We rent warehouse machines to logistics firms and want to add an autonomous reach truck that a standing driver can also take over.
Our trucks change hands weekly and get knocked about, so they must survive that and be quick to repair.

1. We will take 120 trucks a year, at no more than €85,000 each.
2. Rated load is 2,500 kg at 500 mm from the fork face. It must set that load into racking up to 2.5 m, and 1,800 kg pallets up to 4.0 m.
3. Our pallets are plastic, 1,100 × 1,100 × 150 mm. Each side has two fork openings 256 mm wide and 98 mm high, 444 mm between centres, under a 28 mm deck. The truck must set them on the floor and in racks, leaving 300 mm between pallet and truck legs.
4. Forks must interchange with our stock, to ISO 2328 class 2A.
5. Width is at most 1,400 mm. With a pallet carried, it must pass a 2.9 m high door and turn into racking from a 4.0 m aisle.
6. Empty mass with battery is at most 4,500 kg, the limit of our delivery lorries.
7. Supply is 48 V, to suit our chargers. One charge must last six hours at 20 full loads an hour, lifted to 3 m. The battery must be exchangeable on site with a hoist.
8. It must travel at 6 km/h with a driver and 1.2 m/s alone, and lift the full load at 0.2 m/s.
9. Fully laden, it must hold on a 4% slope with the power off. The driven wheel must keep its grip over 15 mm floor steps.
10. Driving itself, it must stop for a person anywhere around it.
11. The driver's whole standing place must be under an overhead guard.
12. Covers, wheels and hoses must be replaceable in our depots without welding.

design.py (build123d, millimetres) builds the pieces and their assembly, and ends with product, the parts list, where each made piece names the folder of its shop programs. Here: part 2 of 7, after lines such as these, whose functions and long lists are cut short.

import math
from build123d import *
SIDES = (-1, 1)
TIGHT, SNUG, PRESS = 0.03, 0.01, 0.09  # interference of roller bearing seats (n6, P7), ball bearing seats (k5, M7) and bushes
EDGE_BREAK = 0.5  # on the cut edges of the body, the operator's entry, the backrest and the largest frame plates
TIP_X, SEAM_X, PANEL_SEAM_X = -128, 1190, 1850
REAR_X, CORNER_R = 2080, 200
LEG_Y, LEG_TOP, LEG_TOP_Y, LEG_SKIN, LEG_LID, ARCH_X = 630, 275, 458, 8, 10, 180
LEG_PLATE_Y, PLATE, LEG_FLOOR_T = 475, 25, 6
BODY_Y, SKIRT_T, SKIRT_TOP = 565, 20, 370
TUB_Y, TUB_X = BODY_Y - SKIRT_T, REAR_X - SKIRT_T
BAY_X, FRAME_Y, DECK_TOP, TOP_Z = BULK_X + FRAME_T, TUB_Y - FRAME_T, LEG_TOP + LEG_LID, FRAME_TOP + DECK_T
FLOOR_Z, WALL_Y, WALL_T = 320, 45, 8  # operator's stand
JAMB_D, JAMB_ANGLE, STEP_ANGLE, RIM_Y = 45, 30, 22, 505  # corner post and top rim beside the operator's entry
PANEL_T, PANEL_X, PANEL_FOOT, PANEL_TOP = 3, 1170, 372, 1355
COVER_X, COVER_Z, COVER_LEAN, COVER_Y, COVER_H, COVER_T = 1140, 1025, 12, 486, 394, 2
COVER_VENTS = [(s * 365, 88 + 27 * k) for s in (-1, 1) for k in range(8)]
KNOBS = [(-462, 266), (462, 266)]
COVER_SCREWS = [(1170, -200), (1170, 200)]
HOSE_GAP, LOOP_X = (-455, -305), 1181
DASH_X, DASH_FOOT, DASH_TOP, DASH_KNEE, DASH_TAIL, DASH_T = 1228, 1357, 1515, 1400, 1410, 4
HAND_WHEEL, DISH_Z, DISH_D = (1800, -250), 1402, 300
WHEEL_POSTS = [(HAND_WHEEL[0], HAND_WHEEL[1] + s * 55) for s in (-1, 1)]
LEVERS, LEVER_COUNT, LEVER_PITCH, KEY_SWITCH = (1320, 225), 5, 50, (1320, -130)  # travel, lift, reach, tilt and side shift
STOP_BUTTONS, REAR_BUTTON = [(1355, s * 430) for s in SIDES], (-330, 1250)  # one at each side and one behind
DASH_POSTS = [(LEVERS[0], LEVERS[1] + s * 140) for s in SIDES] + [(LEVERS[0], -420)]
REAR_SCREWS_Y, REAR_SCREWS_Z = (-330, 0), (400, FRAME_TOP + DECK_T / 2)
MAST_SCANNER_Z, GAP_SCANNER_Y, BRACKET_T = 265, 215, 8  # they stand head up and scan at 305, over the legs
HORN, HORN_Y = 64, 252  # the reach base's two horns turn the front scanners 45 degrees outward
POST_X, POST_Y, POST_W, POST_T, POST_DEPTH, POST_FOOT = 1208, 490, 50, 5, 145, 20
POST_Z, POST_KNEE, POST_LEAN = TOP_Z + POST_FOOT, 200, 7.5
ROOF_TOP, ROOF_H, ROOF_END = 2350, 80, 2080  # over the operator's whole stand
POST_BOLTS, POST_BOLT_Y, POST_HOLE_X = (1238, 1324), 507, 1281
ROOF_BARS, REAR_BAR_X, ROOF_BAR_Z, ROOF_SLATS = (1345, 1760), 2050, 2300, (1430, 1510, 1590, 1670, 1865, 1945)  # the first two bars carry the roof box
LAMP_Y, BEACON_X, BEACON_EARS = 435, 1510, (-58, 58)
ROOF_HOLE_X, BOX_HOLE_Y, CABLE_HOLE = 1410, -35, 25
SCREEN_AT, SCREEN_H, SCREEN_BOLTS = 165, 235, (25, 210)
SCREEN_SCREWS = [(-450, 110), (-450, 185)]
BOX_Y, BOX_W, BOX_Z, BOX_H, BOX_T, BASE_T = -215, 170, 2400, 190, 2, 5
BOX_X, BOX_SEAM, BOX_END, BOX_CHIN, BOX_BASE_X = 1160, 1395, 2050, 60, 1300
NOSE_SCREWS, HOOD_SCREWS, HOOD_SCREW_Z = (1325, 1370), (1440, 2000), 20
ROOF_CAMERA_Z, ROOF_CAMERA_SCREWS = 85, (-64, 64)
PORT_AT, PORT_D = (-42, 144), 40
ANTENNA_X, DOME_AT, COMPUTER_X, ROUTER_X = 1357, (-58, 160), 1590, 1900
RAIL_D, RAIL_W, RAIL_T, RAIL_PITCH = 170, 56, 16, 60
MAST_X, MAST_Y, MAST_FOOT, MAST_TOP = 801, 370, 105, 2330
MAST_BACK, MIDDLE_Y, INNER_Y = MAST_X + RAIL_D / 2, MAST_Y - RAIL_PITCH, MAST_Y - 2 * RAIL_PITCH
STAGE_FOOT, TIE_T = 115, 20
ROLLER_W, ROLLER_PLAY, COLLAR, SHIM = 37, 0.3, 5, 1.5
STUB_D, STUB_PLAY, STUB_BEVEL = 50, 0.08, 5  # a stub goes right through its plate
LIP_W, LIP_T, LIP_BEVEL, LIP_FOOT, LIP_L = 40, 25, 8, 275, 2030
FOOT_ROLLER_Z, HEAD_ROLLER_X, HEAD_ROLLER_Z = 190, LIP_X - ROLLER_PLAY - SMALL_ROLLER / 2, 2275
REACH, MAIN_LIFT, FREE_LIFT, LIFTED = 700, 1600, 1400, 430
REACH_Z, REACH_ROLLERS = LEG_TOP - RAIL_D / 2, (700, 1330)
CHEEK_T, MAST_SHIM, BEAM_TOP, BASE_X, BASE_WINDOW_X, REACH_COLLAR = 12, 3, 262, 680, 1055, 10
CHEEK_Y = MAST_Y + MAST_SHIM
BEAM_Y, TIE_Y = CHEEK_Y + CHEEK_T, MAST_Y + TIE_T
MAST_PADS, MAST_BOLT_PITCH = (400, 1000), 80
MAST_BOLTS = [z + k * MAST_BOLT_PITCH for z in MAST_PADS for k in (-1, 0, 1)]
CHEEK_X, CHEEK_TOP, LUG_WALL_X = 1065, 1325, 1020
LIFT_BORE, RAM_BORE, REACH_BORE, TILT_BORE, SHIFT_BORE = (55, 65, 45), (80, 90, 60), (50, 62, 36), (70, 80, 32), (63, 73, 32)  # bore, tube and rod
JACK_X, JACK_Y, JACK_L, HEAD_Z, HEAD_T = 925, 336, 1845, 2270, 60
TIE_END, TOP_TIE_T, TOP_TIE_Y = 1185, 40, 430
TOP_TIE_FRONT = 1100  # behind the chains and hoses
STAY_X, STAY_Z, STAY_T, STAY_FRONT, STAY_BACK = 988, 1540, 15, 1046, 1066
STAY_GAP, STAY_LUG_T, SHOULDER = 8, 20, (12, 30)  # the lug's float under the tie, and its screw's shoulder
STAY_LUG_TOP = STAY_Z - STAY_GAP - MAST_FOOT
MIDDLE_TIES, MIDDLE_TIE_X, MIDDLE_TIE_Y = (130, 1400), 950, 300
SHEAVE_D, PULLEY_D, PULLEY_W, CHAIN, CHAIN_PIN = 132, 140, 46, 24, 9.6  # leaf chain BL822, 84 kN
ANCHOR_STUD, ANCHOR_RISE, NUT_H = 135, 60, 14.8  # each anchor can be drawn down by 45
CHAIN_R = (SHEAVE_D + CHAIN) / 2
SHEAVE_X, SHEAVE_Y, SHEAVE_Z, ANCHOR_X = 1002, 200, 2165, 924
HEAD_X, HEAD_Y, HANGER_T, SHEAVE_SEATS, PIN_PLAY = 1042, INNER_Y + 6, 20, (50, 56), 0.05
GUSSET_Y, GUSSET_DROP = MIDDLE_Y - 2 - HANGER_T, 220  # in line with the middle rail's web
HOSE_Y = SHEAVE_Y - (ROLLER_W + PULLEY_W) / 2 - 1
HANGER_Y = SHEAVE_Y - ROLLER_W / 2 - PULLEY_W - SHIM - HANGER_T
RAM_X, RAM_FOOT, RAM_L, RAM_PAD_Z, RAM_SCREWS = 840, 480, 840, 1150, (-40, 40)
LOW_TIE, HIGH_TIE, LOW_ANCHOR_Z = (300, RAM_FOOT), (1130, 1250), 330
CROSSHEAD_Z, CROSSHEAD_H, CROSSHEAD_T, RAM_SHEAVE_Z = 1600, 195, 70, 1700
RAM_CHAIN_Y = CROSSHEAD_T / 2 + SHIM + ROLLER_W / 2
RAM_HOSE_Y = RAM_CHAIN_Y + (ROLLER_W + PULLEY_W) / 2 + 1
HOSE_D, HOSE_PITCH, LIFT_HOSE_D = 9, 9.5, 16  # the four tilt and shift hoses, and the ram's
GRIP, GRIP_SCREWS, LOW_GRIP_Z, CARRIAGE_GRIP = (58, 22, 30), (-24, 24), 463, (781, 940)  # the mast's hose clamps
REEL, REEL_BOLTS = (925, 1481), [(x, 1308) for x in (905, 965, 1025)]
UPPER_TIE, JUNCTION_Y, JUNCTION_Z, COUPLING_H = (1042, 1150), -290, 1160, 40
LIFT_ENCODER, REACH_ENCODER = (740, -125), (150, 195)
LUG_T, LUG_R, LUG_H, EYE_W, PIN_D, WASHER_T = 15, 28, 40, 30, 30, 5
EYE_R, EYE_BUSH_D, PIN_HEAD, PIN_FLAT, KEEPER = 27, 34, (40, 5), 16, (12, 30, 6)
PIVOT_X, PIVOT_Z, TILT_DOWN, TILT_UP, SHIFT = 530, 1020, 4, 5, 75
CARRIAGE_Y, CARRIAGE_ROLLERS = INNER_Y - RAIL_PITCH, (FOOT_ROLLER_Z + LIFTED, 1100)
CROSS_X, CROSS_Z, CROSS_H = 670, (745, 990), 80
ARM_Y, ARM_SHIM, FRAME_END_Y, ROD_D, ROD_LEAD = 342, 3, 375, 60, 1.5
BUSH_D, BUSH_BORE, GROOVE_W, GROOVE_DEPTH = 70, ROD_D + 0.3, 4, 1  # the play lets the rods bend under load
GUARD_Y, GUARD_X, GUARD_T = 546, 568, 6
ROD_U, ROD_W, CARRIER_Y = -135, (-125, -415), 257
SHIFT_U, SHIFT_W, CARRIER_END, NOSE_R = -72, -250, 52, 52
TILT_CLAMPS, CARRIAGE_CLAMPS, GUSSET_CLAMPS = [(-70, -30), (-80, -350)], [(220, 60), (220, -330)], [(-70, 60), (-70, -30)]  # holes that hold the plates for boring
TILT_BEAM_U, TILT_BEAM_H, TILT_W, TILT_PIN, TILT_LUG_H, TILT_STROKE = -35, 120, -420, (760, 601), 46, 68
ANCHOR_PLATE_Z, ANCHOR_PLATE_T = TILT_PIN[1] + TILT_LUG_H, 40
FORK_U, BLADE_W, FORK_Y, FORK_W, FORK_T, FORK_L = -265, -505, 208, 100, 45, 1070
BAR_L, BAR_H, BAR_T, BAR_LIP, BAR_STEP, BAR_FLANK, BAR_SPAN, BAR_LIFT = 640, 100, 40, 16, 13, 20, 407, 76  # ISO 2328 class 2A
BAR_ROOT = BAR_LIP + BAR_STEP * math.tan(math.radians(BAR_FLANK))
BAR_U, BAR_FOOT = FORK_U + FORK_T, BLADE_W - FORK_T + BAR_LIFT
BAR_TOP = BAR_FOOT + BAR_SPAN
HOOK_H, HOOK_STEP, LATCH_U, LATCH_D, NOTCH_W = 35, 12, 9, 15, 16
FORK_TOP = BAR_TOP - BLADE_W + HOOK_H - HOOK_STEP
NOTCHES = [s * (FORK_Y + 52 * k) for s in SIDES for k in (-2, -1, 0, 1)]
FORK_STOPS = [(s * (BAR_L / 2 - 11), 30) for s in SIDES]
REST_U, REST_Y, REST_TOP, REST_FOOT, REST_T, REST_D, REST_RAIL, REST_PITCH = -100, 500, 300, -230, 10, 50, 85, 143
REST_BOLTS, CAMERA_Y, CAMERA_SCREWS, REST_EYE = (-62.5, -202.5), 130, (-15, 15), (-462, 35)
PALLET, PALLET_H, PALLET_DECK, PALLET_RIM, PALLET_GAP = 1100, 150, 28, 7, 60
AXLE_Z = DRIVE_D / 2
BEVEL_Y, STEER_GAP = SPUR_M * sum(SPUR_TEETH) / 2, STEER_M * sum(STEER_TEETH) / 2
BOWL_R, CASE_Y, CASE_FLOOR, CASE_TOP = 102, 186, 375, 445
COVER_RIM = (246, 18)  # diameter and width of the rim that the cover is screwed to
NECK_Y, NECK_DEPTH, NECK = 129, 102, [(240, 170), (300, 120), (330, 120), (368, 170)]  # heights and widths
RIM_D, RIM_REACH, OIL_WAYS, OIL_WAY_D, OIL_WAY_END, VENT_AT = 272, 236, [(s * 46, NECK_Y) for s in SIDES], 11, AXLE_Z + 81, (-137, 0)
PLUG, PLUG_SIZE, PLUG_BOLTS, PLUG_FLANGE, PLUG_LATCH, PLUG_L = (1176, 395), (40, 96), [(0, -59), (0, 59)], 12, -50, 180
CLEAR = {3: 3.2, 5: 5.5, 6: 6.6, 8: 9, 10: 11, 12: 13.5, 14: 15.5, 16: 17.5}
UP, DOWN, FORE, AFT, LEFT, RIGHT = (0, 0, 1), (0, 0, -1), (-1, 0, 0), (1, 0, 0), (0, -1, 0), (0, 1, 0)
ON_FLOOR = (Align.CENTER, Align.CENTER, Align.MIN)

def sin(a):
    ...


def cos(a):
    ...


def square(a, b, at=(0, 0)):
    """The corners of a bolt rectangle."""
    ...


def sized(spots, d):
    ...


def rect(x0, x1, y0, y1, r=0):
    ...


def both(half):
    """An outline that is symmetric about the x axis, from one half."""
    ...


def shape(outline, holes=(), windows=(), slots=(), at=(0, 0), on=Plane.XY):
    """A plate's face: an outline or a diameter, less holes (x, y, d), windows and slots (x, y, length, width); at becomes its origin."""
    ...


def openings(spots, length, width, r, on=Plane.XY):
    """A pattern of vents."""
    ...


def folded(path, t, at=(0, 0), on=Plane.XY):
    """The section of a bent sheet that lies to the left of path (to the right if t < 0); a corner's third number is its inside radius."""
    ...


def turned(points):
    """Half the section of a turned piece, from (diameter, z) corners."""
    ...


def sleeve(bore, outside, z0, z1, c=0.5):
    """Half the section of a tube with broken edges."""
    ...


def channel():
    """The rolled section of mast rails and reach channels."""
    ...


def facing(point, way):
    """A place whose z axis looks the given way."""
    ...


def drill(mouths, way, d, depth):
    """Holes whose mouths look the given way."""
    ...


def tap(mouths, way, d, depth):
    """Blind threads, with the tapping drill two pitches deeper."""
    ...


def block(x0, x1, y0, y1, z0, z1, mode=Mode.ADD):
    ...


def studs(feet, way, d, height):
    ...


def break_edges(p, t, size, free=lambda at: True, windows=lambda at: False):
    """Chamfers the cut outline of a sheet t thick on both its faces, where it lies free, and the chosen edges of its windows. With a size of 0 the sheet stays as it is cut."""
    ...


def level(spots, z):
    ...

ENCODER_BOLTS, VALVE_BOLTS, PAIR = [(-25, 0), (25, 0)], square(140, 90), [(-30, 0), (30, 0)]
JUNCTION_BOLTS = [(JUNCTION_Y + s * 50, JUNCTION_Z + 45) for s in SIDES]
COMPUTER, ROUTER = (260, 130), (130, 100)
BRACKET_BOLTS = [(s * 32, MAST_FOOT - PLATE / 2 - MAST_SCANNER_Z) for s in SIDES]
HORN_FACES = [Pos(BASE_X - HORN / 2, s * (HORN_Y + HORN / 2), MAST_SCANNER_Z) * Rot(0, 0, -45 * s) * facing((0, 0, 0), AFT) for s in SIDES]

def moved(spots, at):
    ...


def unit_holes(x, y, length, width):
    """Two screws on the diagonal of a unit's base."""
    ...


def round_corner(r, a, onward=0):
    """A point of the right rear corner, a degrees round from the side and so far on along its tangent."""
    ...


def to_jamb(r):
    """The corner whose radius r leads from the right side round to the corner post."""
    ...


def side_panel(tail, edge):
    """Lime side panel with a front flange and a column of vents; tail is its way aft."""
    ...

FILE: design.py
def make_right_panel(edge=EDGE_BREAK):
    with BuildPart() as p:
        (x, y), (end_x, end_y) = to_jamb(CORNER_R), round_corner(CORNER_R, JAMB_ANGLE, 5)  # its end lies against the corner post
        add(mirror(side_panel([(x, -y, CORNER_R - PANEL_T), (end_x, -end_y)], edge), Plane.XZ, mode=Mode.PRIVATE))
    return p.part


def make_panel_boss():
    with BuildPart() as p:
        revolve(sleeve(8, 22, 0, BODY_Y - PANEL_T - TUB_Y), Axis.Z)
    return p.part


def make_rear_cover(edge=EDGE_BREAK):
    with BuildPart() as p:
        extrude(folded([(PANEL_SEAM_X + 2, -BODY_Y), (REAR_X, -BODY_Y, CORNER_R - PANEL_T), (REAR_X, WALL_Y + WALL_T)], PANEL_T, at=(REAR_X, 0)), PANEL_TOP - PANEL_FOOT)
        drill([(0, y, z - PANEL_FOOT) for y in REAR_SCREWS_Y for z in REAR_SCREWS_Z], AFT, CLEAR[6], PANEL_T)
        drill([(0, REAR_BUTTON[0], REAR_BUTTON[1] - PANEL_FOOT)], AFT, 22.5, PANEL_T)
        extrude(openings([(-165, 334 + 30 * k) for k in range(8)], 250, 8, 3, Plane.YZ), -PANEL_T, mode=Mode.SUBTRACT)  # motor vents
        break_edges(p, PANEL_T, edge, windows=lambda at: at.X > -1)
    return p.part


def make_front_cover():
    """x runs across the truck, y up the slope, z inward."""
    with BuildPart() as p:
        along = lambda s: (s * sin(COVER_LEAN), s * cos(COVER_LEAN))
        extrude(folded([(COVER_H, 0), (0, 0, 2), along(45)], -COVER_T, on=Plane.YZ), COVER_Y, both=True)
        flange = Plane((0, *along(18)), x_dir=AFT, z_dir=(0, cos(COVER_LEAN), -sin(COVER_LEAN)))
        for gap in (rect(*HOSE_GAP, -40, 0), rect(PLUG[1] - 67, PLUG[1] + 67, -40, 6)):
            extrude(shape(gap, on=flange), 5, both=True, mode=Mode.SUBTRACT)
        drill([(y, *along(x - COVER_X)) for x, y in COVER_SCREWS], (0, -cos(COVER_LEAN), sin(COVER_LEAN)), CLEAR[6], COVER_T)
        drill(level(KNOBS, 0), DOWN, CLEAR[8], COVER_T)
        extrude(openings(COVER_VENTS, 124, 10, 4), COVER_T, mode=Mode.SUBTRACT)
    return p.part


def make_cover_cheek():
    with BuildPart() as p:
        extrude(shape([(20, COVER_T), (238, COVER_T), (238, 8), (31, 52, 3)]), COVER_T)
    return p.part


def dash_body(inset, below=0):
    """The dash's outside, or with an inset its inside, carried on below its rim; its origin lies under its front edge."""
    y, notch = BODY_Y - PANEL_T - inset, POST_Y - 4 - inset
    front, step, side, rear = DASH_X + inset, POST_X + POST_DEPTH + 12 + inset, WALL_Y + WALL_T - inset, REAR_X - PANEL_T - inset
    outer, inner = 32 - inset, 14 + inset
    plan = [(front, -notch, outer), (step, -notch, inner), (step, -y, outer), (rear, -y, CORNER_R - PANEL_T - inset), (rear, side, outer), (BAY_X - inset, side, 30 + inset),
            (BAY_X - inset, y, outer), (step, y, outer), (step, notch, inner), (front, notch, outer)]
    top = [(DASH_X - 10, DASH_TOP - inset), (DASH_KNEE, DASH_TOP - inset, 300), (REAR_X + 10, DASH_TAIL - inset), (REAR_X + 10, DASH_TOP + 50), (DASH_X - 10, DASH_TOP + 50)]
    with BuildPart() as p:
        extrude(shape(plan, at=(DASH_X, 0)), DASH_TOP - DASH_FOOT + 10, taper=3)
        if below:
            extrude(shape(plan, at=(DASH_X, 0)), below, dir=DOWN, taper=-3)
        extrude(shape(top, at=(DASH_X, DASH_FOOT), on=Plane.XZ), BODY_Y, both=True, mode=Mode.SUBTRACT)
        fillet([e for e in p.edges() if e.bounding_box().min.Z > 20 and not (e.length > 500 and 100 < e.center().X < 230)], 14 - inset)
        dish = [(0, -inset), (DISH_D - 20 + 2 * inset, -inset, 14 + inset), (DISH_D + 2 * inset, 130), (0, 130)]
        centre = (HAND_WHEEL[0] - DASH_X, HAND_WHEEL[1], DISH_Z - DASH_FOOT)
        revolve(Pos(*centre) * turned(dish), Axis(centre, UP), mode=Mode.SUBTRACT)
        fillet([e for e in p.edges(Select.LAST) if e.geom_type not in (GeomType.LINE, GeomType.CIRCLE)], 10 - inset)
    return p.part


def make_dash():
    with BuildPart() as p:
        add(dash_body(0))
        add(dash_body(DASH_T), mode=Mode.SUBTRACT)
        at = (-DASH_X, 0)
        drill(level(moved(DASH_POSTS, at), DASH_TOP - DASH_FOOT) + level(moved(WHEEL_POSTS, at), DISH_Z - DASH_FOOT), UP, CLEAR[6], DASH_T + 1)
        drill(level(moved([*STOP_BUTTONS, KEY_SWITCH, LEVERS], at), DASH_TOP - DASH_FOOT) + level(moved([HAND_WHEEL], at), DISH_Z - DASH_FOOT), UP, 22.5, DASH_T + 1)
    return p.part


def post(top):
    with BuildPart() as p:
        extrude(shape(20), top - DASH_T - TOP_Z)
        tap([(0, 0, top - DASH_T - TOP_Z)], UP, 6, 14)
    return p.part


def make_dash_post():
    return post(DASH_TOP)


def make_wheel_post():
    return post(DISH_Z)


# ================================================================ overhead guard
ROOF_RISE = ROOF_TOP - POST_Z
POST_FRONT = [(0, 0), (0, POST_KNEE, 40), ((ROOF_RISE - POST_KNEE) * sin(POST_LEAN) / cos(POST_LEAN), ROOF_RISE, 40), (ROOF_END - POST_X, ROOF_RISE)]
POST_BACK = [(POST_DEPTH, 0), (POST_DEPTH, 330, 40), (180, ROOF_RISE - ROOF_H, 45), (ROOF_END - POST_X, ROOF_RISE - ROOF_H, POST_T), (ROOF_END - POST_X, ROOF_RISE - POST_T)]


def up_the_post(s):
    """A point of the post's leaning front edge."""
    return s * sin(POST_LEAN), POST_KNEE + s * cos(POST_LEAN)


def make_post_side():
    with BuildPart() as p:
        grown = lambda corner: (*corner[:2], corner[2] + POST_T)
        extrude(shape([POST_FRONT[0], grown(POST_FRONT[1]), grown(POST_FRONT[2]), POST_FRONT[3], grown(POST_BACK[3]), *POST_BACK[2::-1]]), POST_T)
    return p.part


def make_post_front():
    with BuildPart() as p:
        extrude(folded(POST_FRONT, -POST_T), POST_W - 2 * POST_T)
        middle = POST_W / 2 - POST_T
        drill([(*up_the_post(SCREEN_AT + s), middle) for s in SCREEN_BOLTS], (-cos(POST_LEAN), sin(POST_LEAN), 0), 5, POST_T)
        drill([(BEACON_X - POST_X, ROOF_RISE, middle)], RIGHT, 9, POST_T)
        drill([(BEACON_X - POST_X + x, ROOF_RISE, middle) for x in BEACON_EARS], RIGHT, 5, POST_T)
        drill([(ROOF_HOLE_X - POST_X, ROOF_RISE, middle)], RIGHT, CABLE_HOLE, POST_T)
    return p.part


def make_post_back():
    with BuildPart() as p:
        extrude(folded(POST_BACK, POST_T), POST_W - 2 * POST_T)
    return p.part


def make_post_foot():
    with BuildPart() as p:
        holes = [(x - POST_X, POST_Y + POST_W / 2 - POST_BOLT_Y, 16) for x in POST_BOLTS] + [(POST_HOLE_X - POST_X, 0, 22)]
        extrude(shape(rect(-6, POST_DEPTH + 6, -POST_W / 2, POST_W / 2), holes), POST_FOOT)
    return p.part


def box_tube(w, h, wall):
    return shape(rect(-w / 2, w / 2, -h / 2, h / 2, 2 * wall), windows=[rect(wall - w / 2, w / 2 - wall, wall - h / 2, h / 2 - wall, wall)])


def make_roof_bar():
    with BuildPart() as p:
        extrude(box_tube(50, ROOF_H, 4), POST_Y, both=True)
        drill([(0, -ROOF_H / 2, s * LAMP_Y) for s in SIDES], LEFT, CLEAR[8], 4)
    return p.part


def make_roof_slat():
    with BuildPart() as p:
        extrude(shape(rect(-4, 4, -30, 30)), POST_Y, both=True)
    return p.part


def make_box_foot():
    with BuildPart() as p:
        h = BOX_Z - ROOF_BAR_Z - ROOF_H / 2
        extrude(shape(rect(-20, 20, -h / 2, h / 2)), 60, both=True)
        tap([(0, h / 2, z) for z, _ in PAIR], RIGHT, 8, 16)
    return p.part


def make_screen_bracket():
    """x runs aft from the post's front edge, z up along it."""
    with BuildPart() as p:
        y = -POST_Y - POST_W
        extrude(folded([(0, -425), (0, y - 3, 3), (150, y - 3)], -3, at=(0, y)), SCREEN_H)
        drill([(-3, POST_W / 2, s) for s in SCREEN_BOLTS] + [(-3, v - y, s) for v, s in SCREEN_SCREWS], FORE, CLEAR[5], 3)
    return p.part


def make_box_base():
    with BuildPart() as p:
        y = BOX_W / 2 - BOX_T
        extrude(folded([(-y, 35), (-y, 0, BASE_T), (y, 0, BASE_T), (y, 35)], BASE_T, on=Plane.YZ), BOX_END - 4 - BOX_BASE_X)
        at = (-BOX_BASE_X, 0)
        drill([(x - BOX_BASE_X, v, BASE_T) for x in ROOF_BARS for v, _ in PAIR], UP, CLEAR[8], BASE_T)
        drill(level(moved(unit_holes(COMPUTER_X, 0, *COMPUTER) + unit_holes(ROUTER_X, 0, *ROUTER), at), BASE_T), UP, 5, BASE_T)
        drill([(ROOF_HOLE_X - BOX_BASE_X, BOX_HOLE_Y, BASE_T)], UP, CABLE_HOLE, BASE_T)
        for s in SIDES:
            drill([(x - BOX_BASE_X, s * y, HOOD_SCREW_Z) for x in NOSE_SCREWS + HOOD_SCREWS], (0, s, 0), 5, BASE_T)
    return p.part


HOOD_L, NOSE_L, CHIN_L = BOX_END - BOX_SEAM - 2, BOX_SEAM - BOX_X, BOX_BASE_X - 5 - BOX_X


def make_box_hood():
    with BuildPart() as p:
        extrude(folded([(HOOD_L, 0), (HOOD_L, BOX_H, 3), (0, BOX_H)], BOX_T, on=Plane.XZ), BOX_W / 2 - BOX_T, both=True)
        drill([(HOOD_L, *DOME_AT)], AFT, 12.5, BOX_T)
    return p.part


def make_box_side():
    with BuildPart() as p:
        extrude(shape([(0, 0), (HOOD_L, 0), (HOOD_L, BOX_H, 3 + BOX_T), (0, BOX_H)], [(x - BOX_SEAM - 2, HOOD_SCREW_Z, CLEAR[5]) for x in HOOD_SCREWS]), BOX_T)
        extrude(openings([(x, z) for x in (155, 190, 225) for z in (85, 135)], 14, 40, 5), BOX_T, mode=Mode.SUBTRACT)
    return p.part


def make_box_nose():
    with BuildPart() as p:
        extrude(folded([(NOSE_L, BOX_H), (0, BOX_H, 3), (0, BOX_CHIN, 3), (CHIN_L, 0)], BOX_T, on=Plane.XZ), BOX_W / 2 - BOX_T, both=True)
        extrude(shape(rect(-51, 51, ROOF_CAMERA_Z - 13, ROOF_CAMERA_Z + 13, 3), on=Plane.YZ), BOX_T, mode=Mode.SUBTRACT)
        drill([(0, y, ROOF_CAMERA_Z) for y in ROOF_CAMERA_SCREWS], FORE, CLEAR[5], BOX_T)
        drill([(0, *PORT_AT)], FORE, PORT_D, BOX_T)
        drill([(ANTENNA_X - BOX_X, 0, BOX_H)], UP, 12.5, BOX_T)
    return p.part


def make_nose_cheek():
    with BuildPart() as p:
        outline = [(NOSE_L, 0), (NOSE_L, BOX_H), (0, BOX_H, 3 + BOX_T), (0, BOX_CHIN, 3 + BOX_T), (CHIN_L, 0)]
        extrude(shape(outline, [(x - BOX_X, HOOD_SCREW_Z, CLEAR[5]) for x in NOSE_SCREWS]), BOX_T)
    return p.part


# ================================================================ reach carriage
def make_reach_base(edge=EDGE_BREAK):
    with BuildPart() as p:
        holes = [(JACK_X, s * JACK_Y, 31) for s in SIDES] + sized(moved(ENCODER_BOLTS, LIFT_ENCODER), CLEAR[6])
        windows = [rect(BASE_WINDOW_X, 1340, -325, 325, 40), rect(800, 975, -250, 250, 30)]
        half = [(BASE_X, HORN - HORN_Y), (BASE_X - HORN, -HORN_Y), (BASE_X, -HORN - HORN_Y), (BASE_X, -BEAM_Y), (1390, -BEAM_Y)]
        extrude(shape(both(half), holes, windows, at=(MAST_X, 0)), PLATE)
        for face in HORN_FACES:
            seat = Plane(Pos(-MAST_X, 0, PLATE - MAST_FOOT) * face)
            tap([seat.from_local_coords(at) for at in BRACKET_BOLTS], tuple(-seat.z_dir), 8, 20)
        tap([(BASE_WINDOW_X - MAST_X, GAP_SCANNER_Y + y, PLATE / 2) for y, _ in BRACKET_BOLTS], AFT, 8, 20)
        break_edges(p, PLATE, edge, windows=lambda at: True)
    return p.part


def make_scanner_bracket():
    """It holds a scanner on the reach base, with its head above the legs."""
    with BuildPart() as p:
        holes = [(0, 0, CABLE_HOLE)] + sized(PAIR, CLEAR[6]) + sized(BRACKET_BOLTS, CLEAR[8])
        extrude(shape(rect(-45, 45, MAST_FOOT - PLATE - MAST_SCANNER_Z, 22, 6), holes), BRACKET_T)
    return p.part


def make_reach_beam():
    with BuildPart() as p:
        extrude(shape(rect(REACH_ROLLERS[0] - 70, REACH_ROLLERS[1] + 70, MAST_FOOT - PLATE, BEAM_TOP, 30), [(x, REACH_Z, STUB_D) for x in REACH_ROLLERS], slots=[(970, REACH_Z - 15, 360, 80)], at=(MAST_X, MAST_FOOT)), PLATE)
    return p.part


def make_reach_cheek():
    with BuildPart() as p:
        outline = [(720, MAST_FOOT), (1175, MAST_FOOT), (1175, BEAM_TOP + 10, 30), (CHEEK_X, 400, 100), (CHEEK_X, CHEEK_TOP, 10), (MAST_BACK - 10, CHEEK_TOP, 10), (MAST_BACK - 10, 1130, 20), (760, 1115, 20), (760, BEAM_TOP + 25, 20), (720, BEAM_TOP)]
        holes = [(MAST_X, z, CLEAR[14]) for z in MAST_BOLTS] + sized(REEL_BOLTS, 10)
        extrude(shape(outline, holes, slots=[(1000, 1070, 60, 130)], at=(MAST_X, MAST_FOOT)), CHEEK_T)
    return p.part


def make_reach_tie():
    with BuildPart() as p:
        h = BEAM_TOP - MAST_FOOT
        extrude(shape(rect(-CHEEK_Y, CHEEK_Y, 0, h), [(y, z - UPPER_TIE[1], 8) for y, z in JUNCTION_BOLTS]), TIE_T)
    return p.part


def make_mast_shim():
    """A pack of leaves between cheek and rail, made up from 0 to 6 to fill what the two weldments leave; the spare leaves go under the bolts' heads.
    It slides in from the front once the bolts are started, and is drawn as one leaf."""
    with BuildPart() as p:
        bolts, half = [k * MAST_BOLT_PITCH for k in (-1, 0, 1)], MAST_BOLT_PITCH + 30
        extrude(shape(rect(-28, 28, -half, half, 4), slots=[(40, z, 80 + CLEAR[14], CLEAR[14]) for z in bolts]), MAST_SHIM)
    return p.part


def stub(collar, wall):
    """Its spigot fills a bored hole. A 5 fillet goes round the collar, and a second weld into the bevel behind; in a rail that is ground flush."""
    with BuildPart() as p:
        end, d, spigot = collar + SHIM + ROLLER_W - 0.5, STUB_D + TIGHT, STUB_D - STUB_PLAY
        revolve(turned([(0, -wall), (spigot - 2 * STUB_BEVEL, -wall), (spigot, STUB_BEVEL - wall), (spigot, 0), (66, 0), (66, collar), (d, collar), (d, end - 1), (d - 2, end), (0, end)]), Axis.Z)
    return p.part


def make_roller_stub():
    return stub(COLLAR, RAIL_T)


def make_reach_stub():
    return stub(REACH_COLLAR, PLATE)


def make_roller(d):
    with BuildPart() as p:
        revolve(turned([(50, 1), (52, 0), (d, 0, 2), (d, ROLLER_W, 2), (52, ROLLER_W), (50, ROLLER_W - 1)]), Axis.Z)
    return p.part


def make_reel_bracket():
    with BuildPart() as p:
        outline = [(890, 1285, 10), (1060, 1285, 10), (1060, 1340), (REEL[0] + 55, REEL[1] + 50, 30), (REEL[0] - 55, REEL[1] + 50, 30), (REEL[0] - 55, 1400), (890, 1340)]
        extrude(shape(outline, sized(REEL_BOLTS, CLEAR[10]) + sized(moved(PAIR, REEL), CLEAR[8]), at=REEL), 8)
    return p.part


# ================================================================ mast
def rail(foot, top, stubs, bolts=()):
    with BuildPart() as p:
        extrude(channel(), top - foot)
        drill([(x, 0, z - foot) for x, z in stubs], LEFT, STUB_D, RAIL_T)
        if bolts:
            drill([(0, 0, z - foot) for z in bolts], LEFT, 14, RAIL_T)
    return p.part


def outer_rail(s):
    return rail(MAST_FOOT, MAST_TOP, [(s * (MAST_X - HEAD_ROLLER_X), HEAD_ROLLER_Z)], MAST_BOLTS)


def middle_rail(s):
    return rail(STAGE_FOOT, MAST_TOP, [(0, FOOT_ROLLER_Z), (s * (MAST_X - HEAD_ROLLER_X), HEAD_ROLLER_Z)])


def make_outer_rail():
    return outer_rail(-1)


def make_right_outer_rail():
    return outer_rail(1)


def make_middle_rail():
    return middle_rail(-1)


def make_right_middle_rail():
    return middle_rail(1)


def make_inner_rail():
    return rail(STAGE_FOOT, MAST_TOP - TIE_T, [(0, FOOT_ROLLER_Z)])


def make_rail_lip():
    """The welds fill both bevels and are ground flush, so that the head roller bears on the lip's whole width."""
    with BuildPart() as p:
        x, y = LIP_T / 2, LIP_W / 2
        extrude(shape([(-x, -y), (x, -y), (x, y - LIP_BEVEL), (x - LIP_BEVEL, y), (LIP_BEVEL - x, y), (-x, y - LIP_BEVEL)]), LIP_L)
    return p.part


def make_top_tie(edge=EDGE_BREAK):
    """A level yoke that keeps the outer rails from spreading under the head rollers; the raised middle stage passes through it."""
    with BuildPart() as p:
        tip = MAST_X - RAIL_D / 2 + 4
        half = [(TOP_TIE_FRONT, -290, 60), (1020, -MAST_Y, 60), (tip, -MAST_Y), (tip, -MAST_Y - 15, 5), (900, -TOP_TIE_Y, 200), (1070, -TOP_TIE_Y, 60), (TIE_END, -300, 60)]
        extrude(shape(both(half), at=(MAST_BACK, 0)), TOP_TIE_T)
        break_edges(p, TOP_TIE_T, edge)
    return p.part


def make_stay_tie():
    """Ties the outer rails behind the reel, steadies the lift cylinders sideways and carries two hose clamps."""
    with BuildPart() as p:
        half = [(STAY_FRONT, -MIDDLE_Y - 8, 8), (966, -MIDDLE_Y - 8, 8), (966, -MAST_Y), (840, -MAST_Y), (840, 1 - TIE_Y, 8), (1020, 1 - TIE_Y, 30), (STAY_BACK, -335, 30)]
        extrude(shape(both(half), [(STAY_X, s * JACK_Y, SHOULDER[0] + 0.5) for s in SIDES], at=(MAST_BACK, 0)), STAY_T)
        tap([(STAY_BACK - MAST_BACK, s * HOSE_Y + y, STAY_T / 2) for s in SIDES for y in GRIP_SCREWS], AFT, 5, 12)
    return p.part


def make_middle_tie():
    with BuildPart() as p:
        half = [(MIDDLE_TIE_X, -HEAD_Y, 15), (MAST_BACK, -HEAD_Y), (MAST_BACK, -MIDDLE_TIE_Y), (MIDDLE_TIE_X + 45, -MIDDLE_TIE_Y, 40)]
        extrude(shape(both(half), at=(MAST_BACK, 0)), PLATE)
    return p.part


def make_mast_head():
    with BuildPart() as p:
        half = [(MIDDLE_TIE_X, -HEAD_Y, 10), (MAST_BACK, -HEAD_Y), (MAST_BACK, -MIDDLE_Y), (MAST_BACK + 4, -MIDDLE_Y - 4), (MAST_BACK + 4, -MAST_Y + 3, 15), (961, -MAST_Y + 3, 15),
                (961, -MIDDLE_Y - 2, 12), (HEAD_X, -MIDDLE_Y - 2, 4)]
        extrude(shape(both(half), [(JACK_X, s * JACK_Y, CLEAR[16]) for s in SIDES], at=(MAST_BACK, 0)), HEAD_T)
    return p.part


def make_sheave_plate():
    """It holds the sheave pin's outer end, and is the gusset that takes the head's moment down the middle rail's web; it is bevelled and welded through."""
    with BuildPart() as p:
        top, front, back = HEAD_Z - SHEAVE_Z, MAST_BACK - SHEAVE_X, HEAD_X - SHEAVE_X
        extrude(shape([(front, top), (front, -GUSSET_DROP), (front + 10, -GUSSET_DROP), (front + 40, -110, 150), (back, -55, 40), (back, top)], [(0, 0, SHEAVE_SEATS[1])] + sized(GUSSET_CLAMPS, CLEAR[6])), HANGER_T)
    return p.part


def make_sheave_hanger():
    """It holds the sheave pin's inner end; both holes are bored in line after welding."""
    with BuildPart() as p:
        top, front, back = HEAD_Z - SHEAVE_Z, MIDDLE_TIE_X + 5 - SHEAVE_X, HEAD_X - SHEAVE_X
        extrude(shape([(front, -50, 38), (back, -50, 38), (back, top), (front, top)], [(0, 0, SHEAVE_SEATS[0])]), HANGER_T)
    return p.part


def make_sheave_pin():
    """Its end screw draws the shoulder, sheave and pulley against the hanger; the thick end floats in the sheave plate."""
    with BuildPart() as p:
        (d, thick), shoulder, end = (v - PIN_PLAY for v in SHEAVE_SEATS), SHEAVE_Y + ROLLER_W / 2 - HANGER_Y, GUSSET_Y + HANGER_T + 2 - HANGER_Y
        revolve(turned([(0, 0.5), (d - 2, 0.5), (d, 1.5), (d, shoulder), (thick - 1, shoulder), (thick, shoulder + 0.5), (thick, end - 1), (thick - 2, end), (0, end)]), Axis.Z)
        tap([(0, 0, 0.5)], DOWN, 12, 24)
    return p.part


def make_low_tie():
    """The ram's hose passes forward through its window."""
    with BuildPart() as p:
        holes = [(s * HOSE_Y + y, LOW_GRIP_Z, 5) for s in SIDES for y in GRIP_SCREWS]
        extrude(shape(rect(8 - INNER_Y, INNER_Y - 8, *LOW_TIE, 5), holes, [rect(HOSE_Y - 32, HOSE_Y + 14, 368, 434, 14)], at=(0, LOW_TIE[0])), TIE_T)
    return p.part


def make_high_tie():
    with BuildPart() as p:
        holes = [(y, RAM_PAD_Z, CLEAR[10]) for y in RAM_SCREWS] + [(RAM_HOSE_Y + y, RAM_PAD_Z, 5) for y in GRIP_SCREWS]
        extrude(shape(rect(8 - INNER_Y, INNER_Y - 8, *HIGH_TIE, 5), holes, at=(0, HIGH_TIE[0])), TIE_T)
    return p.part


def make_inner_cap():
    with BuildPart() as p:
        extrude(shape(rect(0, 100, 3 - INNER_Y, INNER_Y - 3, 5)), TIE_T)
    return p.part


def anchor_bar(y):
    with BuildPart() as p:
        x = ANCHOR_X - MAST_BACK - TIE_T
        extrude(shape(both([(0, -y - 20), (2 * x + 2, -y - 20, 10)]), [(x, s * y, CLEAR[16]) for s in SIDES]), PLATE)
    return p.part


def make_main_anchor_bar():
    return anchor_bar(SHEAVE_Y)


def make_ram_anchor_bar():
    return anchor_bar(RAM_CHAIN_Y)


def make_ram_foot():
    with BuildPart() as p:
        extrude(shape(both([(MAST_BACK - RAM_X, 75), (-44, 55, 20)]), [(0, 0, 31)]), PLATE)
    return p.part


def make_ram_gusset():
    with BuildPart() as p:
        extrude(shape([(0, 0), (-80, 0), (-80, -20), (-20, -140), (0, -140)]), TIE_T)
    return p.part


def make_crosshead():
    with BuildPart() as p:
        extrude(shape(rect(-45, 45, 0, CROSSHEAD_H), [(0, RAM_SHEAVE_Z - CROSSHEAD_Z, SHEAVE_SEATS[0])]), CROSSHEAD_T)
        tap([(0, 0, CROSSHEAD_T / 2)], LEFT, 20, 34)
        tap([(x, CROSSHEAD_H, CROSSHEAD_T / 2) for x, _ in ENCODER_BOLTS], RIGHT, 8, 16)
    return p.part


def make_crosshead_pin():
    """One pin through both sheaves, the crosshead and the hose pulley; its end screw clamps them all."""
    with BuildPart() as p:
        d, end = SHEAVE_SEATS[0] - PIN_PLAY, 2 * RAM_CHAIN_Y + ROLLER_W + PULLEY_W
        revolve(turned([(0, 0.5), (d - 2, 0.5), (d, 1.5), (d, end), (60, end), (60, end + 5), (58, end + 6), (0, end + 6)]), Axis.Z)
        tap([(0, 0, 0.5)], DOWN, 12, 24)
    return p.part


def make_chain_hood():
    with BuildPart() as p:
        extrude(folded([(-90, -230), (-90, 0, 5), (130, 0, 5), (130, -130)], 3, on=Plane.YZ), 88, both=True)
        for s in SIDES:
            extrude(shape([(s * 89, -150), (s * 89, -231), (s * 45, -231)], on=Plane.XZ), 95, mode=Mode.SUBTRACT)
        drill(level(ENCODER_BOLTS, 3), UP, CLEAR[8], 3)
    return p.part


def make_sheave():
    with BuildPart() as p:
        d = SHEAVE_D
        revolve(turned([(50, 1), (52, 0), (d + 20, 0), (d + 20, 3), (d, 4), (d, ROLLER_W - 4), (d + 20, ROLLER_W - 3), (d + 20, ROLLER_W), (52, ROLLER_W), (50, ROLLER_W - 1)]), Axis.Z)
    return p.part


def make_hose_pulley():
    with BuildPart() as p:
        d, w = PULLEY_D, PULLEY_W
        revolve(turned([(50, 1), (52, 0), (60, 0), (60, 2), (d + 20, 2), (d + 20, 4), (d, 5), (d, w - 3), (d + 20, w - 2), (d + 20, w), (52, w), (50, w - 1)]), Axis.Z)
    return p.part


def make_hose_grip(d, count):
    """A split clamp: x runs across its hoses, y along them, z from its seat. The hoses are drawn taut over their pulley before it is shut."""
    with BuildPart() as p:
        length, width, height = GRIP
        extrude(shape(rect(-length / 2, length / 2, -width / 2, width / 2, 3), [(x, 0, CLEAR[5]) for x in GRIP_SCREWS]), height)
        drill([(HOSE_PITCH * (k - (count - 1) / 2), width / 2, height / 2) for k in range(count)], RIGHT, d, width)
    return p.part


def make_grip_bracket():
    """It stands out from the right roller plate and carries the carriage's hose clamp."""
    with BuildPart() as p:
        root, tip = CARRIAGE_Y - PLATE - RAM_HOSE_Y, -GRIP[0] / 2 - 2
        extrude(shape(both([(root, -25), (tip, -14, 4)]), [(y, 0, 5) for y in GRIP_SCREWS]), LEG_LID)
    return p.part


def make_chain_anchor():
    with BuildPart() as p:
        extrude(shape([(-13, 0), (13, 0), (13, 60, 10), (-13, 60, 10)], [(0, 46, CHAIN_PIN)], on=Plane.XZ), 10, both=True)
        studs([(0, 0, 0)], DOWN, 16, ANCHOR_STUD)
    return p.part


def barrel_section(bore, outside, rod, z0, z1, cap, room):
    """Half the section of a cylinder's tube, with its base and gland."""
    return turned([(0, z0), (outside - 4, z0), (outside, z0 + 2), (outside, z1 - 2), (outside - 4, z1), (rod + 0.1, z1), (rod + 0.1, z0 + cap + room), (bore, z0 + cap + room), (bore, z0 + cap), (0, z0 + cap)])


def rod_section(bore, rod, z0, piston, z1):
    return turned([(0, z0), (bore - 0.1, z0), (bore - 0.1, z0 + piston), (rod, z0 + piston), (rod, z1), (0, z1)])

def make_jack_barrel():
    with BuildPart() as p:
        revolve(barrel_section(*LIFT_BORE, 0, JACK_L, 90, MAIN_LIFT + 60), Axis.Z)
        studs([(0, 0, 0)], DOWN, 30, 20)
        studs([(25, 0, 60)], AFT, 26, 18)
        studs([(29, 0, JACK_L - 30)], AFT, 22, 10)  # leak oil port
        block(28, STAY_X - JACK_X + 16, -15, 15, STAY_LUG_TOP - STAY_LUG_T, STAY_LUG_TOP)
        drill([(STAY_X - JACK_X, 0, STAY_LUG_TOP)], UP, 10, STAY_LUG_T)
    return p.part


def make_stay_screw():
    """ISO 7379. It is seated on the barrel's lug and slides in the stay tie, so that only the reach base bears the cylinder's force."""
    with BuildPart() as p:
        d, length = SHOULDER
        revolve(turned([(0, -16), (10, -16), (10, 0), (d, 0), (d, length), (18, length), (18, length + 9), (0, length + 9)]), Axis.Z)
        with BuildSketch(Plane.XY.offset(length + 9)):
            RegularPolygon(3, 6, major_radius=False)
        extrude(amount=-5, mode=Mode.SUBTRACT)
    return p.part


def make_jack_rod():
    with BuildPart() as p:
        revolve(rod_section(*LIFT_BORE[::2], 90, 60, HEAD_Z - MAST_FOOT), Axis.Z)
        tap([(0, 0, HEAD_Z - MAST_FOOT)], UP, 16, 30)
    return p.part


def make_ram_barrel():
    with BuildPart() as p:
        z = RAM_PAD_Z - RAM_FOOT
        revolve(barrel_section(*RAM_BORE, 0, RAM_L, 30, FREE_LIFT / 2 + 40), Axis.Z)
        extrude(shape(rect(20, MAST_BACK - RAM_X, -54, 54), [(0, 0, RAM_BORE[0] + 4)], on=Plane.XY.offset(z)), 18, both=True)
        studs([(0, 0, 0)], DOWN, 30, 20)
        studs([(0, 41, 20)], RIGHT, 26, 15)
        tap([(MAST_BACK - RAM_X, y, z) for y in RAM_SCREWS], AFT, 10, 17)
    return p.part


def make_ram_rod():
    with BuildPart() as p:
        top = CROSSHEAD_Z - LIFTED / 2 - RAM_FOOT
        revolve(rod_section(*RAM_BORE[::2], 30, 40, top), Axis.Z)
        studs([(0, 0, top)], UP, 20, 28)
    return p.part


def eye(z, toward, nipple):
    """A cylinder's eye about y, with its neck, the seat of its bush and a grease way on the x side nipple; inside BuildPart."""
    r = EYE_R
    outline = [(-r, z - r * toward, r - 5), (r, z - r * toward, r - 5), (r, z + 18 * toward), (15, z + 32 * toward), (-15, z + 32 * toward), (-r, z + 18 * toward)]
    extrude(shape(outline, [(0, z, EYE_BUSH_D)], on=Plane.XZ), EYE_W / 2, both=True)
    drill([(nipple * r, 0, z)], (nipple, 0, 0), 6, r - PIN_D / 2)


def make_cylinder_barrel(bore, outside, rod, stroke, nipple=1):
    """z runs from the rear pin toward the rod."""
    with BuildPart() as p:
        revolve(barrel_section(bore, outside, rod, 30, 95 + stroke, 12, stroke + 25), Axis.Z)
        eye(0, 1, nipple)
        studs([(0, bore / 2 + 2, z) for z in (48, stroke + 75)], RIGHT, 20, 14)
    return p.part


def make_cylinder_rod(bore, rod, closed, nipple=1):
    with BuildPart() as p:
        revolve(rod_section(bore, rod, 42, 25, closed - 30), Axis.Z)
        eye(closed, -1, nipple)
    return p.part


# ================================================================ fork carriage
def nose():
    """The outline round the tilt shaft, whose four holes are bored in line after welding."""
    return [(PIVOT_X - 50, PIVOT_Z + 50, 48), (PIVOT_X - 50, PIVOT_Z - 50, 48), (PIVOT_X + 30, PIVOT_Z - 50)]


def make_roller_plate():
    with BuildPart() as p:
        low, high = CARRIAGE_ROLLERS
        outline = [*nose(), (630, 870, 30), (630, low - 70, 20), (MAST_X + 55, low - 70, 30), (MAST_X + 55, high + 60, 30), (650, high + 60, 20), (600, PIVOT_Z + 50, 30)]
        holes = [(PIVOT_X, PIVOT_Z, ROD_D + 0.1)] + [(MAST_X, z, STUB_D) for z in CARRIAGE_ROLLERS] + sized(moved(CARRIAGE_CLAMPS, (PIVOT_X, PIVOT_Z)), CLEAR[6])
        windows = [rect(CROSS_X, CROSS_X + PLATE + 0.5, z, z + CROSS_H + 0.5) for z in CROSS_Z]
        extrude(shape(outline, holes, windows, at=(PIVOT_X, PIVOT_Z)), PLATE)
    return p.part


def make_cross_beam():
    with BuildPart() as p:
        extrude(shape(rect(-PLATE / 2, PLATE / 2, -CROSS_H / 2, CROSS_H / 2)), 450, both=True)
    return p.part


def make_pivot_arm():
    with BuildPart() as p:
        extrude(shape([*nose(), (CROSS_X, CROSS_Z[1]), (CROSS_X, PIVOT_Z + 50)], [(PIVOT_X, PIVOT_Z, ROD_D + 0.1)], at=(PIVOT_X, PIVOT_Z)), PLATE)
        drill([(0, 50, PLATE / 2)], RIGHT, 12, 25)
    return p.part


def make_anchor_plate():
    with BuildPart() as p:
        y = CARRIAGE_Y - PLATE
        extrude(shape(rect(700, 790, -y, y), [(RAM_X - CHAIN_R, s * RAM_CHAIN_Y, CLEAR[16]) for s in SIDES], at=(TILT_PIN[0], 0)), ANCHOR_PLATE_T)
    return p.part


def make_left_guard():
    with BuildPart() as p:
        extrude(folded([(CROSS_X, -385), (CROSS_X, -GUARD_Y, 8), (GUARD_X, -GUARD_Y)], -GUARD_T, at=(CROSS_X, -GUARD_Y)), CROSS_Z[1] + CROSS_H - CROSS_Z[0])
        extrude(shape(rect(598, 630, 952, 1014, 15), at=(CROSS_X, CROSS_Z[0]), on=Plane.XZ), 10, both=True, mode=Mode.SUBTRACT)
    return p.part


def make_right_guard():
    with BuildPart() as p:
        add(mirror(make_left_guard(), Plane.XZ, mode=Mode.PRIVATE))
    return p.part


def shafting(length, tapped):
    """Hardened and ground shafting, with a lead-in at each end."""
    with BuildPart() as p:
        extrude(shape(ROD_D), length / 2, both=True)
        chamfer(p.edges().filter_by(GeomType.CIRCLE), ROD_LEAD)
        for s in tapped:
            tap([(0, 0, s * length / 2)], (0, 0, s), 12, 24)
    return p.part


def make_guide_rod():
    """The tilt shaft and both side shift guides."""
    return shafting(2 * (FRAME_END_Y + PLATE), SIDES)


def bush_blank():
    bore, d = BUSH_BORE, BUSH_D + PRESS
    return [(bore + 2, -4.5), (84, -4.5), (84, 0), (d, 0), (d, PLATE - 2), (d - 1.5, PLATE - 0.5), (bore + 2, PLATE - 0.5), (bore, PLATE - 1.5), (bore, -3.5)]


def make_bush():
    """Grease comes from the nipple in its plate, round the outer groove and through two holes into the inner one."""
    with BuildPart() as p:
        revolve(turned(bush_blank()), Axis.Z)
        for d in (BUSH_BORE, BUSH_D + PRESS):
            revolve(turned(rect(d - 2 * GROOVE_DEPTH, d + 2 * GROOVE_DEPTH, (PLATE - GROOVE_W) / 2, (PLATE + GROOVE_W) / 2)), Axis.Z, mode=Mode.SUBTRACT)
        for s in SIDES:
            drill([(s * BUSH_D / 2, 0, PLATE / 2)], (s, 0, 0), 2.5, 8)
    return p.part


def make_tilt_plate():
    with BuildPart() as p:
        foot = TILT_W - TILT_BEAM_H / 2 - 5
        front = BAR_U + BAR_T + 2
        outline = [(front, foot, 25), (TILT_BEAM_U + 8, foot, 6), (TILT_BEAM_U + 8, -180, 60), (NOSE_R, -60, 60), (NOSE_R, NOSE_R, 46), (-50, NOSE_R, 48), (front, -70, 30)]
        extrude(shape(outline, [(0, 0, BUSH_D)] + [(ROD_U, w, ROD_D + 0.1) for w in ROD_W] + sized(TILT_CLAMPS, CLEAR[6])), PLATE)
        drill([(0, NOSE_R, PLATE / 2)], RIGHT, 6, 25)  # for the grease nipple
    return p.part


def make_tilt_beam():
    with BuildPart() as p:
        extrude(shape(rect(-25, 25, -TILT_BEAM_H / 2, TILT_BEAM_H / 2)), FRAME_END_Y, both=True)
    return p.part


def make_top_beam():
    with BuildPart() as p:
        extrude(shape(rect(-PLATE / 2, PLATE / 2, -CROSS_H / 2, CROSS_H / 2)), FRAME_END_Y, both=True)
    return p.part


def make_rest_arm():
    with BuildPart() as p:
        reach = REST_Y - REST_T - FRAME_END_Y - PLATE
        extrude(shape(both([(0, -42), (reach, -REST_D / 2)])), PLATE)
        tap([(reach, 0, PLATE / 2)], AFT, 12, 24)
    return p.part


def carrier(notch):
    with BuildPart() as p:
        front, back, top, foot = BAR_U + BAR_T, ROD_U + 46, ROD_W[0] + CARRIER_END, ROD_W[1] - CARRIER_END
        outline = [(front, foot), (back, foot, 30), *notch(back), (back, top, 30), (front, top)]
        extrude(shape(outline, [(ROD_U, w, BUSH_D) for w in ROD_W], at=(ROD_U, ROD_W[0])), PLATE)
        for w, way in ((top, RIGHT), (foot, LEFT)):
            drill([(0, w - ROD_W[0], PLATE / 2)], way, 6, 25)  # for the grease nipples
    return p.part


def make_right_carrier():
    lobe = SHIFT_U + LUG_R + 4
    return carrier(lambda u: [(u, SHIFT_W - 85, 20), (lobe, SHIFT_W - 45, 15), (lobe, SHIFT_W + 45, 15), (u, SHIFT_W + 85, 20)])


def make_left_carrier():
    """Eased, so that it passes the shift cylinder; 63 of its depth are left."""
    floor = SHIFT_U - 45
    return carrier(lambda u: [(u, SHIFT_W - 85, 20), (floor, SHIFT_W - 45, 40), (floor, SHIFT_W + 45, 40), (u, SHIFT_W + 85, 20)])


def make_fork_bar():
    """ISO 2328 class 2A bar, with its sloping flank and the notches for the forks' latches: x along it, y aft from its face, z = 0 at the lip's top."""
    with BuildPart() as p:
        extrude(shape([(0, 0), (0, -BAR_H), (BAR_T, -BAR_H), (BAR_T, -BAR_STEP), (BAR_ROOT, -BAR_STEP), (BAR_LIP, 0)], on=Plane.YZ), BAR_L / 2, both=True)
        with Locations(*[(x, BAR_T / 2, -BAR_STEP) for x in NOTCHES]):
            Box(NOTCH_W, BAR_T, BAR_STEP, align=ON_FLOOR, mode=Mode.SUBTRACT)
        tap(level(FORK_STOPS, -BAR_STEP), UP, 10, 20)
    return p.part


def make_fork():
    """A forged ISO 2328 class 2A fork arm, as it is sold with both hooks and the hole for its latch."""
    with BuildPart() as p:
        extrude(shape([(-FORK_L, 0, 4), (-FORK_L, -14, 4), (-500, -FORK_T), (FORK_T, -FORK_T, 45), (FORK_T, FORK_TOP), (0, FORK_TOP, 10), (0, 0, 20)]), FORK_W)
        lip, back = FORK_T + BAR_LIP + 0.5, FORK_T + BAR_T
        for w, s in ((BAR_TOP - BLADE_W, 1), (BAR_FOOT - 1 - BLADE_W, -1)):
            tip, root = w - s * HOOK_STEP, w + s * (HOOK_H - HOOK_STEP)
            extrude(shape([(FORK_T, w), (lip, w), (lip + HOOK_STEP * sin(BAR_FLANK) / cos(BAR_FLANK), tip), (back, tip), (back, root), (FORK_T, root)], on=Plane.XY.offset(10)), FORK_W - 20, dir=UP)
        drill([(FORK_T + LATCH_U, FORK_TOP, FORK_W / 2)], RIGHT, LATCH_D + 0.5, HOOK_H - HOOK_STEP)
    return p.part


def make_fork_latch():
    """The fork's own pin, which is lifted by its knob and drops into a notch of the bar; its spring is not drawn."""
    with BuildPart() as p:
        revolve(turned([(0, 2 - HOOK_H), (LATCH_D - 3, 2 - HOOK_H), (LATCH_D, 3.5 - HOOK_H), (LATCH_D, 0), (20, 0), (20, 3), (10, 5), (10, 10), (22, 12), (22, 17, 3), (0, 17)]), Axis.Z)
    return p.part


def make_rest_hoop(edge=EDGE_BREAK):
    """x runs across the truck, y up, z aft."""
    with BuildPart() as p:
        extrude(folded([(REST_Y, REST_FOOT), (REST_Y, REST_TOP, 15), (-REST_Y, REST_TOP, 15), (-REST_Y, REST_FOOT)], REST_T), REST_D)
        drill([(REST_Y, w, REST_D / 2) for w in REST_BOLTS], AFT, CLEAR[12], 2 * REST_Y)
        drill([(REST_EYE[0], REST_TOP, REST_EYE[1])], RIGHT, 6, REST_T)
        break_edges(p, REST_T, edge)
    return p.part


def make_cable_eye():
    """DIN 580; the grip of the reel's cable hangs in it."""
    with BuildPart() as p:
        revolve(turned([(0, -13), (6, -13), (6, 0), (17, 0), (15, 5), (0, 5)]), Axis.Z)
        with Locations(Pos(0, 0, 16) * Rot(90, 0, 0)):
            Torus(11, 3)
    return p.part


def make_rest_rail():
    with BuildPart() as p:
        extrude(shape(rect(REST_T - REST_Y, REST_Y - REST_T, -20, 20), [(CAMERA_Y + y, 0, CLEAR[6]) for y in CAMERA_SCREWS]), REST_T)
    return p.part


def make_rest_bar():
    with BuildPart() as p:
        extrude(shape(rect(-15, 15, -REST_T / 2, REST_T / 2)), REST_TOP - REST_T - REST_RAIL - 20)
    return p.part


def make_pallet():
    with BuildPart() as p:
        half, top = PALLET / 2, PALLET_H
        extrude(shape(rect(3 - half, half - 3, 3 - half, half - 3, 42)), top)
        for z in (0, top - PALLET_RIM):
            extrude(shape(rect(-half, half, -half, half, 45), on=Plane.XY.offset(z)), PALLET_RIM)
        for plane in (Plane.XZ, Plane.YZ):
            for s in SIDES:
                extrude(shape(rect(s * 222 - 128, s * 222 + 128, 24, top - PALLET_DECK), on=plane), half + 5, both=True, mode=Mode.SUBTRACT)
        # A row of ribs stiffens the sill of each fork opening
        sills = [(s * 222 + 25 * (k - 4.5), t * half) for s in SIDES for t in SIDES for k in range(10)]
        with Locations(*level(sills + [(y, x) for x, y in sills], PALLET_RIM)):
            Box(20, 20, 12, align=ON_FLOOR, mode=Mode.SUBTRACT)
        for x, y in square(470, 470):
            extrude(shape(rect(x - 118, x + 118, y - 118, y + 118, 12), on=Plane.XY.offset(top)), -50, mode=Mode.SUBTRACT)
        plugs = [(-470, -470), (-470, 470), (470, -470), (470, 470)]
        lines = [s * v for s in SIDES for v in (28, 78, 135, 182, 230, 278, 325, 385, 440, 495)]
        cells = [(x, y) for x in lines for y in lines if not (110 < abs(x) < 350 and 110 < abs(y) < 350) and min(abs(x), abs(y)) < 420]
        drill(level(plugs, top), UP, 44, 22)
        with Locations(*level(cells, top)):
            Box(36, 36, 36, mode=Mode.SUBTRACT)
        floor = [(s * (222 + 60 * i), t * v) for s in SIDES for t in SIDES for i in (-1.5, -0.5, 0.5, 1.5) for v in (385, 445, 505)]
        with Locations(*level(floor + [(y, x) for x, y in floor], 24)):
            Box(50, 50, 28, mode=Mode.SUBTRACT)
    return p.part


# ================================================================ drive unit
def about_axle(points):
    """Half a section about the wheel's axis, from (diameter, y) corners."""
    return facing((0, 0, AXLE_Z), RIGHT) * turned(points)


AXLE, BEVEL_AXIS = Axis((0, 0, AXLE_Z), RIGHT), Axis((0, BEVEL_Y, 0), UP)


def oval(x, y):
    with BuildSketch() as sketch:
        Ellipse(x / 2, y / 2)
    return sketch.sketch


def case_rim(stock):
    """The flange round the spur wheel's room; it is cut back at its far side, to pass the rocker plates."""
    with BuildPart() as p:
        revolve(Pos(0, BEVEL_Y) * turned([(0, CASE_TOP - 30), (220, CASE_TOP - 30), (RIM_D, CASE_TOP - 16), (RIM_D, CASE_TOP + stock), (0, CASE_TOP + stock)]), BEVEL_AXIS)
        Cylinder(RIM_REACH, 2 * CASE_TOP, align=ON_FLOOR, mode=Mode.INTERSECT)
    return p.part


def case_outside(stock):
    """The gear case's outer body, with stock on the faces that are machined."""
    with BuildPart() as p:
        revolve(about_axle([(0, -stock), (106, -stock), (106, 72, 6), (228, 85, 10), (230, 158), (COVER_RIM[0], CASE_Y - COVER_RIM[1]), (COVER_RIM[0], CASE_Y + stock), (0, CASE_Y + stock)]), AXLE)
        neck = [(0, 270), (88, 270), (88, CASE_FLOOR - 28, 6), (228, CASE_FLOOR - 9, 10), (228, CASE_TOP + stock), (0, CASE_TOP + stock)]
        revolve(Pos(0, BEVEL_Y) * turned(neck), BEVEL_AXIS)
        # The neck carries the wheel's whole load: it is oval, and flares into the bowl and the spur wheel's room
        loft([Pos(0, NECK_Y, z) * oval(width, NECK_DEPTH) for z, width in NECK])
        revolve(turned([(0, CASE_FLOOR - 14), (104, CASE_FLOOR - 11, 8), (110, CASE_TOP - 44, 6), (300, CASE_TOP - 14, 4), (300, CASE_TOP + stock), (0, CASE_TOP + stock)]), Axis.Z)
        add(case_rim(stock))
    return p.part
